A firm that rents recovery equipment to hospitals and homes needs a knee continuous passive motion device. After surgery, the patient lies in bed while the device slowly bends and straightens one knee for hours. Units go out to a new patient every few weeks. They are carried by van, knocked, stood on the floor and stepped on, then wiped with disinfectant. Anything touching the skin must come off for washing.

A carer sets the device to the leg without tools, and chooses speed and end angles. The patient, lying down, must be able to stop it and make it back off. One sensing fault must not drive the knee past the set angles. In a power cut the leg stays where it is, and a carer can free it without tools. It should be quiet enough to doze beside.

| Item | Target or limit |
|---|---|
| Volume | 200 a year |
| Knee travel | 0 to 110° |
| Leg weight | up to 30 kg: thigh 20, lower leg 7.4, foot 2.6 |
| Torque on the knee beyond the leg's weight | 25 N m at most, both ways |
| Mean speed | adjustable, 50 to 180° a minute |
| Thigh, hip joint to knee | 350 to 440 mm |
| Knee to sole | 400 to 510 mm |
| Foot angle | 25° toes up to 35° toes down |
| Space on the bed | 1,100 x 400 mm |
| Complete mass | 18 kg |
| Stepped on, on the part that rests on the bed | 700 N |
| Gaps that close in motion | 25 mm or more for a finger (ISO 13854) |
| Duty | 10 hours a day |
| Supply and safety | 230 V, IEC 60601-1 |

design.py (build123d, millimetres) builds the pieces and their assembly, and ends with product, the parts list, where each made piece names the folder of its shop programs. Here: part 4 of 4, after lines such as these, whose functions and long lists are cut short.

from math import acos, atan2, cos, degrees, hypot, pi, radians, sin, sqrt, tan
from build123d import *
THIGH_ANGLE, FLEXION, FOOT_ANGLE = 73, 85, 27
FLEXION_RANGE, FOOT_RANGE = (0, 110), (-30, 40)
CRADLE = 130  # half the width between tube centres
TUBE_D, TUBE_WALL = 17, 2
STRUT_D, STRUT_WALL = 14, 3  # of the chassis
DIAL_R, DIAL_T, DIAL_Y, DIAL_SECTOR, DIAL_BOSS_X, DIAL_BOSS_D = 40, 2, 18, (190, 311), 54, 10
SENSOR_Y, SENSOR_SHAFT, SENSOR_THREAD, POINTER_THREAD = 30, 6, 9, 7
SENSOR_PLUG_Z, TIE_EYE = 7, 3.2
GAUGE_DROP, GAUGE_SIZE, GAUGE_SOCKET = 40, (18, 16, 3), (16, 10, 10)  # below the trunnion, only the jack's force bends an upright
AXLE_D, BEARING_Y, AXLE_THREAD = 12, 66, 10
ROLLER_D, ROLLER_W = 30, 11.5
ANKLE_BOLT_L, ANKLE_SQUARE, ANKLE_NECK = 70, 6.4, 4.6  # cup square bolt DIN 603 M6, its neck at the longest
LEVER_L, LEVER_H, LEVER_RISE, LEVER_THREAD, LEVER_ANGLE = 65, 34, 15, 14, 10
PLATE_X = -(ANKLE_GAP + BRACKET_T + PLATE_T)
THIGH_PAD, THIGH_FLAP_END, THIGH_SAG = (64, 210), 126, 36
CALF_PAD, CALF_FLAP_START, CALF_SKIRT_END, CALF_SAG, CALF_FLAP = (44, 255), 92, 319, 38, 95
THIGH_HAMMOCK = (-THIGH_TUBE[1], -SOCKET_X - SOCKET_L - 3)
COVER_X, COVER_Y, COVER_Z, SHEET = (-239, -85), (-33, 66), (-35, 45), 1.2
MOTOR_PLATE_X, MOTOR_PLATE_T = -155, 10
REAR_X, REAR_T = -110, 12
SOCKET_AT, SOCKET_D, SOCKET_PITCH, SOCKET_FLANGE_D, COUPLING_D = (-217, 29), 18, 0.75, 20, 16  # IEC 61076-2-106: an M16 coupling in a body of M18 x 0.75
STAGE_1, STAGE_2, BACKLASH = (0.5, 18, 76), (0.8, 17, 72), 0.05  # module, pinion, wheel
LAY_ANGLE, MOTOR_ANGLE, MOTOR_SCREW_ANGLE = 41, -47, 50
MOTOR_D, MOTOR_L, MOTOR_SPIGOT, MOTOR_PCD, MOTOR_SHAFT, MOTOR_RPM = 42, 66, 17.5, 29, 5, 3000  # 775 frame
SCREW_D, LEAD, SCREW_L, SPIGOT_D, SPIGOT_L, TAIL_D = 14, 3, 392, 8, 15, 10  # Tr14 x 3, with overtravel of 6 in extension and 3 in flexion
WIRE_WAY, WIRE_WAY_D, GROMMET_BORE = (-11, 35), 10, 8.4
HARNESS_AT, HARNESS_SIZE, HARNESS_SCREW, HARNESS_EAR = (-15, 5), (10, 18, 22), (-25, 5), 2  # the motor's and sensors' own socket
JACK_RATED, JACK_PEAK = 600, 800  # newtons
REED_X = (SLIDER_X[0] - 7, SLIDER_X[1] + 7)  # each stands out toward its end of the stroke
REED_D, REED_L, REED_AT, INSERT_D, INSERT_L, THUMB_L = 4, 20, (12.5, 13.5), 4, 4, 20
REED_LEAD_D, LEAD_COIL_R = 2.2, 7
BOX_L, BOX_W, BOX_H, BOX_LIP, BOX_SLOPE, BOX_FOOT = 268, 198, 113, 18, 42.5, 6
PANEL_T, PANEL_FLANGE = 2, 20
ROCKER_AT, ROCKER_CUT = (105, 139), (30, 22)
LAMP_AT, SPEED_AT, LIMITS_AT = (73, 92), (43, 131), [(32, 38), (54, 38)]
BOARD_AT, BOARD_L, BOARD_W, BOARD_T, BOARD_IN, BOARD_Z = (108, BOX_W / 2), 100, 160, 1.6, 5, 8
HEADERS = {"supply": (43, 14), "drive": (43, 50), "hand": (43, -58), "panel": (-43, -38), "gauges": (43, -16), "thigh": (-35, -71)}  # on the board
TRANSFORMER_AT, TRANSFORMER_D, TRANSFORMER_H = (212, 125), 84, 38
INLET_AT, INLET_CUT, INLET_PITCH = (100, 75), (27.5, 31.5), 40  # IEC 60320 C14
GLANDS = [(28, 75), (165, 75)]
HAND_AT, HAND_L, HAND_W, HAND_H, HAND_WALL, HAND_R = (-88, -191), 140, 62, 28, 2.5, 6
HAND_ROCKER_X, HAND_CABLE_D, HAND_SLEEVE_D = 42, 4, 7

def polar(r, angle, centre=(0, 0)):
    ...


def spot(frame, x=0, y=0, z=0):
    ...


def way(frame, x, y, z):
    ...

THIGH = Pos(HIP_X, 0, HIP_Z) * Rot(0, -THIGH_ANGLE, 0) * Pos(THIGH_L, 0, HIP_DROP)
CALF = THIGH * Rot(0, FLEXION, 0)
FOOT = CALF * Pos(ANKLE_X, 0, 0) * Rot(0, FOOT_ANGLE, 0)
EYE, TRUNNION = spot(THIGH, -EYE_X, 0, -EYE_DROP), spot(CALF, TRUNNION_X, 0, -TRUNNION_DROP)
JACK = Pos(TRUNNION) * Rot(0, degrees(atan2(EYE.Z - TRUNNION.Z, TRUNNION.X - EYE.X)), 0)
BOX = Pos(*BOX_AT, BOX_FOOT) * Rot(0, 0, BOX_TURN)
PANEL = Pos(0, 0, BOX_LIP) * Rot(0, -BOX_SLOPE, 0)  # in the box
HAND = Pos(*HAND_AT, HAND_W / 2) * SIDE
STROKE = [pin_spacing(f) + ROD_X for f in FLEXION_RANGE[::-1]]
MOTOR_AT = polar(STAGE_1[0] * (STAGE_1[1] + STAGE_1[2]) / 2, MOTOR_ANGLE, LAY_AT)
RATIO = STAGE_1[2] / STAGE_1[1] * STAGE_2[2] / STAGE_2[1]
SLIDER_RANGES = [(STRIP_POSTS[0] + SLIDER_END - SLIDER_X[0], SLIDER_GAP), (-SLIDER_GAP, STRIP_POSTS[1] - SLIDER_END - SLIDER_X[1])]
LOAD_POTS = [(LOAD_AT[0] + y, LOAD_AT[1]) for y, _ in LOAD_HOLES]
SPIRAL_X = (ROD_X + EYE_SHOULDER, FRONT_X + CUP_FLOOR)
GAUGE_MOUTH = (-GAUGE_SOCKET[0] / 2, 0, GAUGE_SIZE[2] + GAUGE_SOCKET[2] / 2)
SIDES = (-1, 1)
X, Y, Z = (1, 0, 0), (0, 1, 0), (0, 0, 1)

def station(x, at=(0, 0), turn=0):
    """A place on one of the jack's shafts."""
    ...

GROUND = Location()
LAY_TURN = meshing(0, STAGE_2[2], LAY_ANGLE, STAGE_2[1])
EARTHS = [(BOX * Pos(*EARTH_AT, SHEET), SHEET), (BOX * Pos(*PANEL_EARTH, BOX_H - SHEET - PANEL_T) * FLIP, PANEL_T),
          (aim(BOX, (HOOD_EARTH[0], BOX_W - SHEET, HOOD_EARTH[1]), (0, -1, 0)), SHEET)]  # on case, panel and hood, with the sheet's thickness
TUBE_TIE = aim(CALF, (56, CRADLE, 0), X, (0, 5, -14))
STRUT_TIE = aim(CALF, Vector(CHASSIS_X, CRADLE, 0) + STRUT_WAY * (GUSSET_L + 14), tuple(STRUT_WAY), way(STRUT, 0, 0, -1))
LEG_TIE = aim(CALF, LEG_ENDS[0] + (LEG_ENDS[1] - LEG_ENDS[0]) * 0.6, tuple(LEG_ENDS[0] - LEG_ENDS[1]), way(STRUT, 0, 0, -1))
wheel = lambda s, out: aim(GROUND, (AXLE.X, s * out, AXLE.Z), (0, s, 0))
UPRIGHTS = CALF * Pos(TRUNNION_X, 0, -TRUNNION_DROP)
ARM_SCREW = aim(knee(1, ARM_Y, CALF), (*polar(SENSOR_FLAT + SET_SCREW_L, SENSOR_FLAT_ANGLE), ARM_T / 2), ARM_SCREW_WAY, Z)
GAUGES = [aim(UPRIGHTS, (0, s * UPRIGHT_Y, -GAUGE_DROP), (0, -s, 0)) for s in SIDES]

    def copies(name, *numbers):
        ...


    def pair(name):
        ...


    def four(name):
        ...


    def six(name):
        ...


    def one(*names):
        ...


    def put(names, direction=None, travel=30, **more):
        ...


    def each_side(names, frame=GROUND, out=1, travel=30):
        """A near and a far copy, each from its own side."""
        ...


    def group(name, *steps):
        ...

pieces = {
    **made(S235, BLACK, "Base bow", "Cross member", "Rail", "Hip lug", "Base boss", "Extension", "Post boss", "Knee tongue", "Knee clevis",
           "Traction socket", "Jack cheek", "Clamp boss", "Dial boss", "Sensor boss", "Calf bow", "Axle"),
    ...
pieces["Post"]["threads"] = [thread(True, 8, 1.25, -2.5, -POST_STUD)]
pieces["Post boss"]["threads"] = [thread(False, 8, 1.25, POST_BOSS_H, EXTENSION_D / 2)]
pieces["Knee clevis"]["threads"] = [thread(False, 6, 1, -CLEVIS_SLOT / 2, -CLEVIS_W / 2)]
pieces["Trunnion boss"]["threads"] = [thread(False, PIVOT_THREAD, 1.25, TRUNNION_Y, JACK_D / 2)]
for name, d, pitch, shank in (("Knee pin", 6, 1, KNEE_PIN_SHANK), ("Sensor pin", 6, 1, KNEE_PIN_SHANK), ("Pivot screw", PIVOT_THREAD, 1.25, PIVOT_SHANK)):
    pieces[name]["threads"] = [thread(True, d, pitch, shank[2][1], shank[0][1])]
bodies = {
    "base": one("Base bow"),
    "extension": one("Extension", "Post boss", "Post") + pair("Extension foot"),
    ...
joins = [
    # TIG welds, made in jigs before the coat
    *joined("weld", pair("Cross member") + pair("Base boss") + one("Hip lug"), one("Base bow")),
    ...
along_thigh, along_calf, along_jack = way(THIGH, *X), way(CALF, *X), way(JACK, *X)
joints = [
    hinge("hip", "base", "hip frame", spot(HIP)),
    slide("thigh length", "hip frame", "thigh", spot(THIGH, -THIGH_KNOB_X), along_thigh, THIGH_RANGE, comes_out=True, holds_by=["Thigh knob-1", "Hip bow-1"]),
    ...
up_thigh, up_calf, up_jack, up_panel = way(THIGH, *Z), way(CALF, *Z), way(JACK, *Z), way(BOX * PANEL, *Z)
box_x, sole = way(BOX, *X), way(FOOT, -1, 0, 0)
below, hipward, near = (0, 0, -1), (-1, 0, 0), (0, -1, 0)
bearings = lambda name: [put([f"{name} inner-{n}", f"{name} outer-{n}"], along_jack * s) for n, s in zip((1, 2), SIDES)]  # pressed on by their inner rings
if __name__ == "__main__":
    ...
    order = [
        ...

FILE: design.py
        *each_side(one("Knee pin", "Sensor pin"), travel=40), *each_side(pair("Knee nut"), out=-1),
        put(one("Dial"), near), put(["Dial screw-1"], near), put(one("Pointer"), near), put(one("Pointer screw"), near),
        group("knee sensor", put(one("Sensor bracket")), put(one("Knee sensor", "Sensor shaft"), Y), put(one("Sensor nut"), near),
              put(one("Sensor arm"), near), put(one("Sensor set screw"), way(ARM_SCREW, *Z))),
        put(["@knee sensor"], Y), put(copies("Dial screw", 2, 3), Y),

        group("jack",
              put(one("Motor plate")), put(["Grommet-1"], -along_jack), put(four("Pillar"), along_jack), put(four("Pillar screw"), -along_jack),
              put(one("Harness socket"), -along_jack), put(one("Harness screw"), -along_jack), put(copies("Standoff", 1, 2, 3), -along_jack),
              group("motor", put(one("Motor", "Motor shaft")), put(one("Motor pinion"), along_jack)), put(["@motor"], -along_jack, 110), put(pair("Motor screw"), along_jack),
              group("layshaft", put(one("Layshaft")), put(one("First wheel"), -along_jack), put(one("Wheel pin"), way(station(0, turn=LAY_TURN), *X)), *bearings("Lay bearing")),
              put(["@layshaft"], along_jack, 50),
              group("nut", put(one("Nut gear")), put(one("Lead nut"), -along_jack), put(four("Nut screw"), -along_jack), put(one("Nut spacer"), -along_jack), *bearings("Nut bearing")),
              put(["@nut"], along_jack, 60),
              put(one("Rear plate"), along_jack), put(["Grommet-2"], along_jack), put(copies("Pillar screw", 5, 6, 7, 8), along_jack),
              group("front plate", put(one("Front plate")), put(one("Guide bush"), -along_jack, 45)), put(["@front plate"], -along_jack, 45), put(copies("Front screw", 1, 2, 3), -along_jack),
              put(one("Spiral spring"), -along_jack, 40),
              group("screw", put(one("Lead screw")), put(one("Rod eye"), -along_jack), put(one("Eye dowel"), Y), *each_side(pair("Eye bush"))), put(["@screw"], -along_jack, 440),
              *[put([n], along_jack, 40) for n in one("Piston", "Magnet", "Tail washer", "Tail screw")],
              group("tube", put(one("Jack tube")), put(one("Tube flange"), -along_jack), *each_side(pair("Trunnion boss")), put(one("Strip post", "Strip rest"), up_jack),
                    put(one("Tube cap"), along_jack), put(one("Cap pin"), -up_jack)),
              put(["@tube"], along_jack, 290), put(four("Flange screw"), along_jack, 20),
              *[step for n, name in enumerate(("Extension slider", "Flexion slider"), 1) for step in (
                  group(f"switch {n}", put(one(name)), put([f"Slider insert-{n}"], Y), put([f"Reed switch-{n}"], along_jack * SIDES[n - 1])), put([f"@switch {n}"], up_jack))],
              put(one("Switch strip"), along_jack, 320), put(one("Strip screw"), up_jack), put(pair("Slider screw"), Y),
              group("cover", put(one("Drive cover")), put(one("Drive socket"), near), put(one("Socket nut"), Y, 15)), put(["@cover"], up_jack, 90),
              *each_side(four("Cover screw")), put(one("Harness plug"), -up_jack, 45), put(one("Drive floor"), -up_jack), put(copies("Cover screw", 5, 6), -up_jack)),
        {"put": ["@jack"], "path": [along_jack * 50, up_calf * 260]},
        *each_side(pair("Pivot screw")), put(one("Eye pin"), Y, 40), put(pair("Eye clip"), -up_thigh, 10),

        group("foot support", put(one("Foot bow")), put(one("Ankle lug"), -along_calf), *each_side(pair("Friction washer")),
              group("foot plate", put(one("Ankle bracket")), put(pair("Plate nut"), -sole), put(one("Foot plate"), sole), put(pair("Plate screw"), sole)),
              put(["@foot plate"], sole, 50), put(one("Ankle bolt"), path=[[0, -ANKLE_BOLT_L - 0.5, 0], way(FOOT, 0, 0, -70)]),
              put(one("Ankle spacer"), path=[[0, 35, 0], way(FOOT, 0, 0, -70)]), put(one("Ankle lever"), path=[[0, LEVER_THREAD, 0], way(FOOT, 0, 0, 200)])),
        put(["@foot support"], along_calf, 200), *each_side(pair("Calf knob")),
        put(one("Sensor plug"), -up_thigh, 12), *[put([n], path=[-along_calf * 35, [0, s * 200, 0]]) for n, s in zip(pair("Gauge plug"), SIDES)],
        put(one("Tube tie") + pair("Strut tie"), in_place="tied"),
        # hammocks, fleece and strap are sewn flat, and then wrapped on by hand
        *[put([n], in_place="tied") for n in one("Thigh hammock", "Calf hammock", "Hip pad", "Thigh pad", "Calf pad", "Heel pad", "Sole pad", "Boot", "Instep strap")],
        *each_side(pair("Seam tape")),
        put(one("Drive plug"), near),

        group("control box",
              put(one("Case")), *each_side(four("Hood nut"), BOX, -1, 10), put(pair("Inlet nut") + pair("Rear nut"), -box_x, 10), put(six("Board standoff") + one("Earth stud"), below),
              put(four("Box foot"), below), put(one("Earth tag"), Z), put(one("Earth nut"), Z), put(one("Transformer"), Z, 120), put(one("Transformer screw"), below),
              put(one("Inlet"), box_x), put(pair("Inlet screw"), box_x), put(pair("Gland"), box_x), put(pair("Gland nut"), -box_x, 12), put(one("Board"), Z), put(six("Board screw"), Z),
              put(copies("Panel pot", 4, 5), path=[-box_x * 14, [0, 0, 120]]), put(one("Load scale"), box_x), put(copies("Pot nut", 4, 5), box_x), put(copies("Setting knob", 3, 4), box_x),
              group("panel", put(one("Panel")), put(pair("Panel nut"), Z, 5), put(pair("Handle"), up_panel), put(four("Handle screw"), -up_panel, 9), put(one("Mains switch"), up_panel),
                    put(one("Lamp") + copies("Panel pot", 1, 2, 3), -up_panel, 14), put(copies("Pot nut", 1, 2, 3), up_panel), put(one("Speed knob") + pair("Setting knob"), up_panel),
                    put(pair("Stay stud") + ["Earth stud-2"], Z), put(pair("Panel stay"), below), put(["Earth tag-2"], below), put(["Earth nut-2"], below)),
              put(["@panel"], Z, 120), put(pair("Panel screw") + pair("Stay screw"), below),
              group("hood", put(one("Hood")), put(["Earth stud-3"], way(BOX, *Y)), put(["Earth tag-3"], -way(BOX, *Y)), put(["Earth nut-3"], -way(BOX, *Y))),
              put(["@hood"], Z, 120), *each_side(four("Hood screw"), BOX), put(pair("Rear screw"), box_x)),
        put(["@control box"], Z, 130),
        group("hand switch", put(one("Hand front")), put(one("Hand rocker"), near), put(one("Hand sleeve"), Y), put(one("Hand back"), Y), put(four("Hand screw"), Y)),
        put(["@hand switch"], Z, 70),
    ]

    def run(body, frame, *points):
        """Places of a cable on one link; a fourth entry is its direction there."""
        return [[body, spot(frame, *p[:3]), *[way(frame, *d) for d in p[3:]]] for p in points]

    def cable(d, finish, *runs):
        points = [p for r in runs for p in r]
        heading = lambda k: (points[min(k + 1, len(points) - 1)][1] - points[max(k - 1, 0)][1]).normalized()
        return {"d": d, "finish": finish, "through": [p if len(p) == 3 else p + [heading(k)] for k, p in enumerate(points)]}

    def header(name, along=0, height=4):
        return (BOARD_AT[0] + HEADERS[name][0], BOARD_AT[1] + HEADERS[name][1] + along, BOARD_Z + BOARD_T + height, below)

    def through_gland(n):
        return [(BOX_L + x, *GLANDS[n], hipward) for x in (24, -10)]

    in_box, in_jack, on_panel = lambda *p: run("base", BOX, *p), lambda *p: run("jack", JACK, *p), lambda *p: run("base", BOX * PANEL, *p)
    harness = lambda dx, dy: (MOTOR_PLATE_X - HARNESS_EAR - HARNESS_SIZE[2] / 2 + dx, HARNESS_AT[0] + dy, HARNESS_AT[1] + HARNESS_SIZE[1] / 2, Z)
    wire_way = lambda dy, dz: [(x, WIRE_WAY[0] + dy, WIRE_WAY[1] + dz, X) for x in (MOTOR_PLATE_X - 2, REAR_X + REAR_T + 3)]
    coil = lambda x, y, z, turns: [(x + 1.25 * k, *polar(LEAD_COIL_R, 180 + 90 * k, (y, z)), (0.1, *polar(1, 270 + 90 * k))) for k in range(4 * turns + 1)]
    brushes = [(MOTOR_PLATE_X - MOTOR_L - 3, *polar(15, MOTOR_SCREW_ANGLE + a, MOTOR_AT), below) for a in (90, 270)]
    inlet_tab = lambda dy, dz: (BOX_L - 22, INLET_AT[0] + dy, INLET_AT[1] + dz, hipward)
    rocker_tab = lambda dx, dy, direction: on_panel((ROCKER_AT[0] + dx, ROCKER_AT[1] + dy, -24, direction))
    winding = lambda dx, dy, direction: (TRANSFORMER_AT[0] + dx, TRANSFORMER_AT[1] + dy, SHEET + TRANSFORMER_H, direction)
    earth_tag = lambda n, x, y, out=False: run("base", EARTHS[n][0], (x, y, 1.4, Vector(x, y).normalized() * (1 if out else -1)))
    BROWN, BLUE, GREY, EARTH = "#6b4226 plastic", "#2a4fa0 plastic", "#a9a3a6 plastic", "#9aa82a plastic"
    POT_TAGS = ((-5, "red plastic"), (0, GREY), (5, "black plastic"))
    pot_leads = lambda at: [(colour, on_panel((at[0], at[1] + dy, -PANEL_T - 10, below))) for dy, colour in POT_TAGS]
    rear_leads = lambda at: [(colour, in_box((BOX_L - SHEET - 10, at[0] + dy, at[1], hipward), (150, at[0] + 12 + dy / 2, 50), (100, at[0] + dy / 2, 46))) for dy, colour in POT_TAGS]
    lamp_leads = [(colour, on_panel((LAMP_AT[0], LAMP_AT[1] + dy, -PANEL_T - 5, below))) for dy, colour in ((-1.2, "red plastic"), (1.2, "black plastic"))]
    panel_leads = {"panel": [*pot_leads(LIMITS_AT[0]), *pot_leads(LIMITS_AT[1]), *rear_leads(LOAD_POTS[1]), *lamp_leads, *pot_leads(SPEED_AT)], "thigh": rear_leads(LOAD_POTS[0])}
    gauge_plug = lambda n, direction, aside=0: run("calf", GAUGES[n], (GAUGE_MOUTH[0] - 11, 0, GAUGE_MOUTH[2] + aside, direction))

    # Rails: 230 V 0.3 A from the fused inlet through the two-pole rocker to the transformer, with case, panel and hood each earthed at a stud;
    #   24 V 2 A from the 18 V winding, fuse F1 and the bridge; 12 V 0.15 A from the regulator U1.
    # Motor (1.2 A, 1.5 A at most): chopper Q1 in a speed loop, run relay K2 and direction relays K1 and K3, by cores 1 and 2 of the drive cable.
    #   It is run down before the relays change. The screw needs no brake.
    # Knee potentiometer: comparators U2, by cores 3 to 5; a broken core drops K2.
    # Reed switches (normally closed), by cores 6 to 8: each turns the splint back through U2, and also carries the coil of its own direction relay,
    #   so it cuts the motor whatever the logic does. Both must first open on an empty run, with no weight taken off by U11, before K2 holds for a leg.
    # Load gauges (two half bridges, 12 V 12 mA): amplifiers U9 and comparators U10, by cores 6 and 9 to 11 and the screen. Each is read alone
    #   against half the supply, and K2 drops if they differ. Together they read the jack's pull or push,
    #   U11 takes off the limb's weight, and the splint turns back at 25 N m at most, whether that weight hinders the jack or helps it.
    #   Before a run the gauges weigh the resting leg, and K2 does not pull in if the weight knob is set wrong.
    # Hand switch: in the holding circuit of K2, by its own cable; K2 cuts the motor off and brakes it, and each new start goes the other way.
    # End angles, limb weight, lamp and speed: header J4, and thigh length: header J6, each by its own leads.
    cables = [
        # the drive cable has a bight behind the control box for the plug's 490 of travel
        cable(6, GREY, in_jack((SOCKET_AT[0], COVER_Y[0] - 56, SOCKET_AT[1], near)),
              run("base", GROUND, (176, -124, 186), (218, -134, 172), (262, -136, 169), (297, -142, 148), (324, -150, 105), (312, -151, 58), (240, -151, 46, hipward),
                  (218, -151, 24, below), (240, -151, 3, X), (440, -153, 3, X), (482, -185, 22), (462, -220, 66)),
              in_box(*through_gland(1), (190, 160, 72), header("drive", height=30), header("drive"))),
        # its sheath ends at J2, and the gauges' cores run on to J5
        cable(3, GREY, in_box((*header("drive", -6)[:3], Z), header("drive", -10, 22)[:3], header("gauges", 30, 36)[:3], header("gauges", height=18), header("gauges"))),
        cable(HAND_CABLE_D, "#eadfc4 plastic", run("base", HAND, (HAND_ROCKER_X + 3.8, 0, 0, X), (HAND_L / 2 + 15, 0, 0, X)),
              run("base", GROUND, (21, -178, 33), (41, -162, 57), (64, -156, 97), (101, -153, 111), (131, -151, 94)),
              in_box((50, BOX_W + 6, 45), (130, BOX_W + 7, 0), (255, BOX_W + 12, -4), (290, 150, -4), (288, 60, 12), (290, 14, 34), (318, 20, 52), *through_gland(0), (190, 38, 68), header("hand", height=25), header("hand"))),
        cable(3, "black rubber", run("thigh", THIGH, (0, CRADLE + SENSOR_Y + DIAL_T + SENSOR_PLUG_Z, -26, below)),
              run("calf", CALF, (38, CRADLE + 36, -16), (31, CRADLE + 19, -28), (38, CRADLE + 5, -19)), run("calf", TUBE_TIE, (TUBE_D / 2 + TIE_EYE, 0, 0, Z)),
              run("calf", CALF, (92, CRADLE + 5, -14, X), (235, CRADLE + 5, -14, X), (270, CRADLE - 10, -34)), run("calf", STRUT_TIE, (STRUT_D / 2 + TIE_EYE, 0, 0, Z)),
              run("calf", CALF, (298, 76, -76), (300, 46, -92), (304, 8, -98)),
              in_jack(*[(*p[:3], hipward) for p in wire_way(-1.6, 1.6)[::-1]], (*harness(-2, -2)[:3], below))),
        # the near gauge's lead joins the far one's in its plug
        cable(REED_LEAD_D, "black rubber", gauge_plug(0, hipward), run("calf", UPRIGHTS, (-34, 0, -GAUGE_DROP, Y)), gauge_plug(1, X, 1.4)),
        cable(3, "black rubber", gauge_plug(1, hipward, -1.2), run("calf", UPRIGHTS, (-32, 32, -GAUGE_DROP, Y), (-36, 62, -30)), run("calf", LEG_TIE, (STRUT_D / 2 + TIE_EYE, 0, 0, Z)),
              run("calf", CALF, (305, 82, -97), (303, 68, -88), (305, 46, -94), (308, 10, -98)),
              in_jack(*[(*p[:3], hipward) for p in wire_way(1.6, 1.6)[::-1]], (*harness(-2, 2)[:3], below))),
        # each reed's lead is coiled, and reaches the far end of its slider's range
        *[cable(REED_LEAD_D, "black rubber", in_jack(harness(2, dy), *wire_way(dy / 2, -1.6), *on_tube), run(body, JACK, (reed - REED_L / 2, *REED_AT, X)))
          for body, dy, reed, on_tube in (("extension switch", -2.4, REED_X[0], [(-87, 2, 33), *coil(-79, 26, 20, 4)]),
                                          ("flexion switch", 2.4, REED_X[1], [(-89, 10, 31), (-83, 34, 22), (-69, 35, 8), (-45, 20, 11, X), (50, 20, 11, X), *coil(70, 27, 6, 4)]))],
        cable(1.8, "red plastic", in_jack(harness(-6, 2), (-183, -4, 26), (-200, 12, 27), (-219, 25, 27), brushes[0])),
        cable(1.8, "black plastic", in_jack(harness(-6, -2), (-185, -6, 28), (-202, 11, 30), (-223, 33, 27), (-227.5, 51, 12), brushes[1])),
        # the cover's pigtail is unplugged from below before the cover is lifted
        cable(4, GREY, in_jack((harness(0, 0)[0], HARNESS_AT[0], HARNESS_AT[1] - HARNESS_SIZE[1] / 2 - 12, below), (-180, -18, -28, hipward), (-192, -22, -16, Z), (-192, -21, 12),
                               (-203, -10, 28), (SOCKET_AT[0], COVER_Y[0] + 11, SOCKET_AT[1], near))),
        *[cable(2.4, colour, in_box(inlet_tab(dy, 3), (170, 125 + dy, 76), (122, ROCKER_AT[1] + dy / 2, 62)), rocker_tab(4, dy / 2, Z)) for colour, dy in ((BROWN, -6), (BLUE, 6))],
        *[cable(2.4, colour, rocker_tab(-4, dy / 2, below), in_box((122, ROCKER_AT[1] + dy / 2, 53), (185, 140 + dy, 56), winding(0, 20 + dy, below))) for colour, dy in ((BROWN, -6), (BLUE, 6))],
        cable(2.6, EARTH, in_box(inlet_tab(0, 9), (225, 84, 66), (222, 58, 20)), earth_tag(0, -4, 0)),
        cable(2.6, EARTH, earth_tag(1, 4, 0, out=True), in_box((150, 56, 92), (200, 36, 40), (228, 36, 8)), earth_tag(0, 0, -4)),
        cable(2.6, EARTH, earth_tag(2, 4, 0, out=True), in_box((252, 182, 40), (260, 130, 14), (255, 72, 8)), earth_tag(0, 4, 0)),
        *[cable(2.4, "#d8b42a plastic", in_box(winding(-25, dy - 12, Z), (170, 112 + dy, 52), header("supply", dy))) for dy in (-2, 2)],
        *[cable(1.2, colour, start, in_box(*[header(name, 2.5 * (pin - (len(leads) - 1) / 2), z) for z in (16, 4)]))
          for name, leads in panel_leads.items() for pin, (colour, start) in enumerate(leads)],
    ]
    limb = [("Thigh pad-1", spot(THIGH, sum(THIGH_HAMMOCK) / 2, 0, -THIGH_SAG), 20), ("Calf pad-1", spot(CALF, 170, 0, -CALF_SAG), 7.4), ("Foot plate-1", spot(FOOT, PLATE_X), 2.6)]

    product = {
        "name": "Knee continuous passive motion splint",
        "yearly": 200,
        "pieces": pieces,
        "bodies": bodies,
        "joins": joins,
        "joints": joints,
        "stops": [{"joint": "foot tilt", "at": a - FOOT_ANGLE, "between": ["Ankle bracket-1", "Ankle lug-1"]} for a in FOOT_RANGE]
        + [{"joint": "extension switch", "at": at, "between": one("Extension slider", other)} for at, other in zip(SLIDER_RANGES[0], ("Strip post", "Flexion slider"))]
        + [{"joint": "flexion switch", "at": at, "between": one("Flexion slider", other)} for at, other in zip(SLIDER_RANGES[1], ("Extension slider", "Strip rest"))],
        "loops": [{"between": ["thigh", "screw"], "at": EYE, "axis": Y},
                  {"between": ["base", "near roller"], "type": "slot", "at": spot(wheel(-1, BEARING_Y + ROLLER_W / 2)), "axis": Y, "along": X}],
        "couples": [{"follows": "nut", "drive": "stroke", "ratio": 360 / LEAD, "between": ["Lead nut-1", "Lead screw-1"], "unit": True},
                    {"follows": "layshaft", "drive": "nut", "ratio": -STAGE_2[2] / STAGE_2[1], "between": ["Layshaft-1", "Nut gear-1"]},
                    {"follows": "rotor", "drive": "layshaft", "ratio": -STAGE_1[2] / STAGE_1[1], "between": ["Motor pinion-1", "First wheel-1"]}],
        "springs": [{"copy": "Spiral spring-1", "from": ["screw", spot(JACK, SPIRAL_X[0])], "to": ["jack", spot(JACK, SPIRAL_X[1])]}],
        "drives": [{"joint": "stroke", "by": ["Motor-1", "Motor shaft-1"], "rated": JACK_RATED, "peak": JACK_PEAK, "speed": round(MOTOR_RPM / 60 / RATIO * LEAD, 1), "brake": False}],
        "tools": [{"on": copy, "at": at, "payload_kg": kg} for copy, at, kg in limb],
        "carries": [{"on": tubes, "newtons": 10 * kg} for tubes, (_, _, kg) in zip((pair("Thigh tube"), pair("Calf tube"), one("Foot plate")), limb)],
        "cables": cables,
        "order": order,
        "show": [{"move": {"extension switch": SLIDER_RANGES[0][0], "flexion switch": SLIDER_RANGES[1][1]}, "seconds": 0.5},
                 *[{"move": {"stroke": stroke, "thigh length": 0}, "seconds": seconds} for stroke, seconds in ((STROKE[1], 2.2), (STROKE[0], 2.8), (0, 0.8))]],
        "beside": ["Case-1", "Hand front-1"],
        "spec": {"grams": 14000, "volts": 230, "watts": 63,
                 "work": [{"drive": "stroke", "by": "motor", "out": "knee", "travel": FLEXION_RANGE[1] - FLEXION_RANGE[0], "newtons": 25000, "rated": JACK_RATED}]},
    }
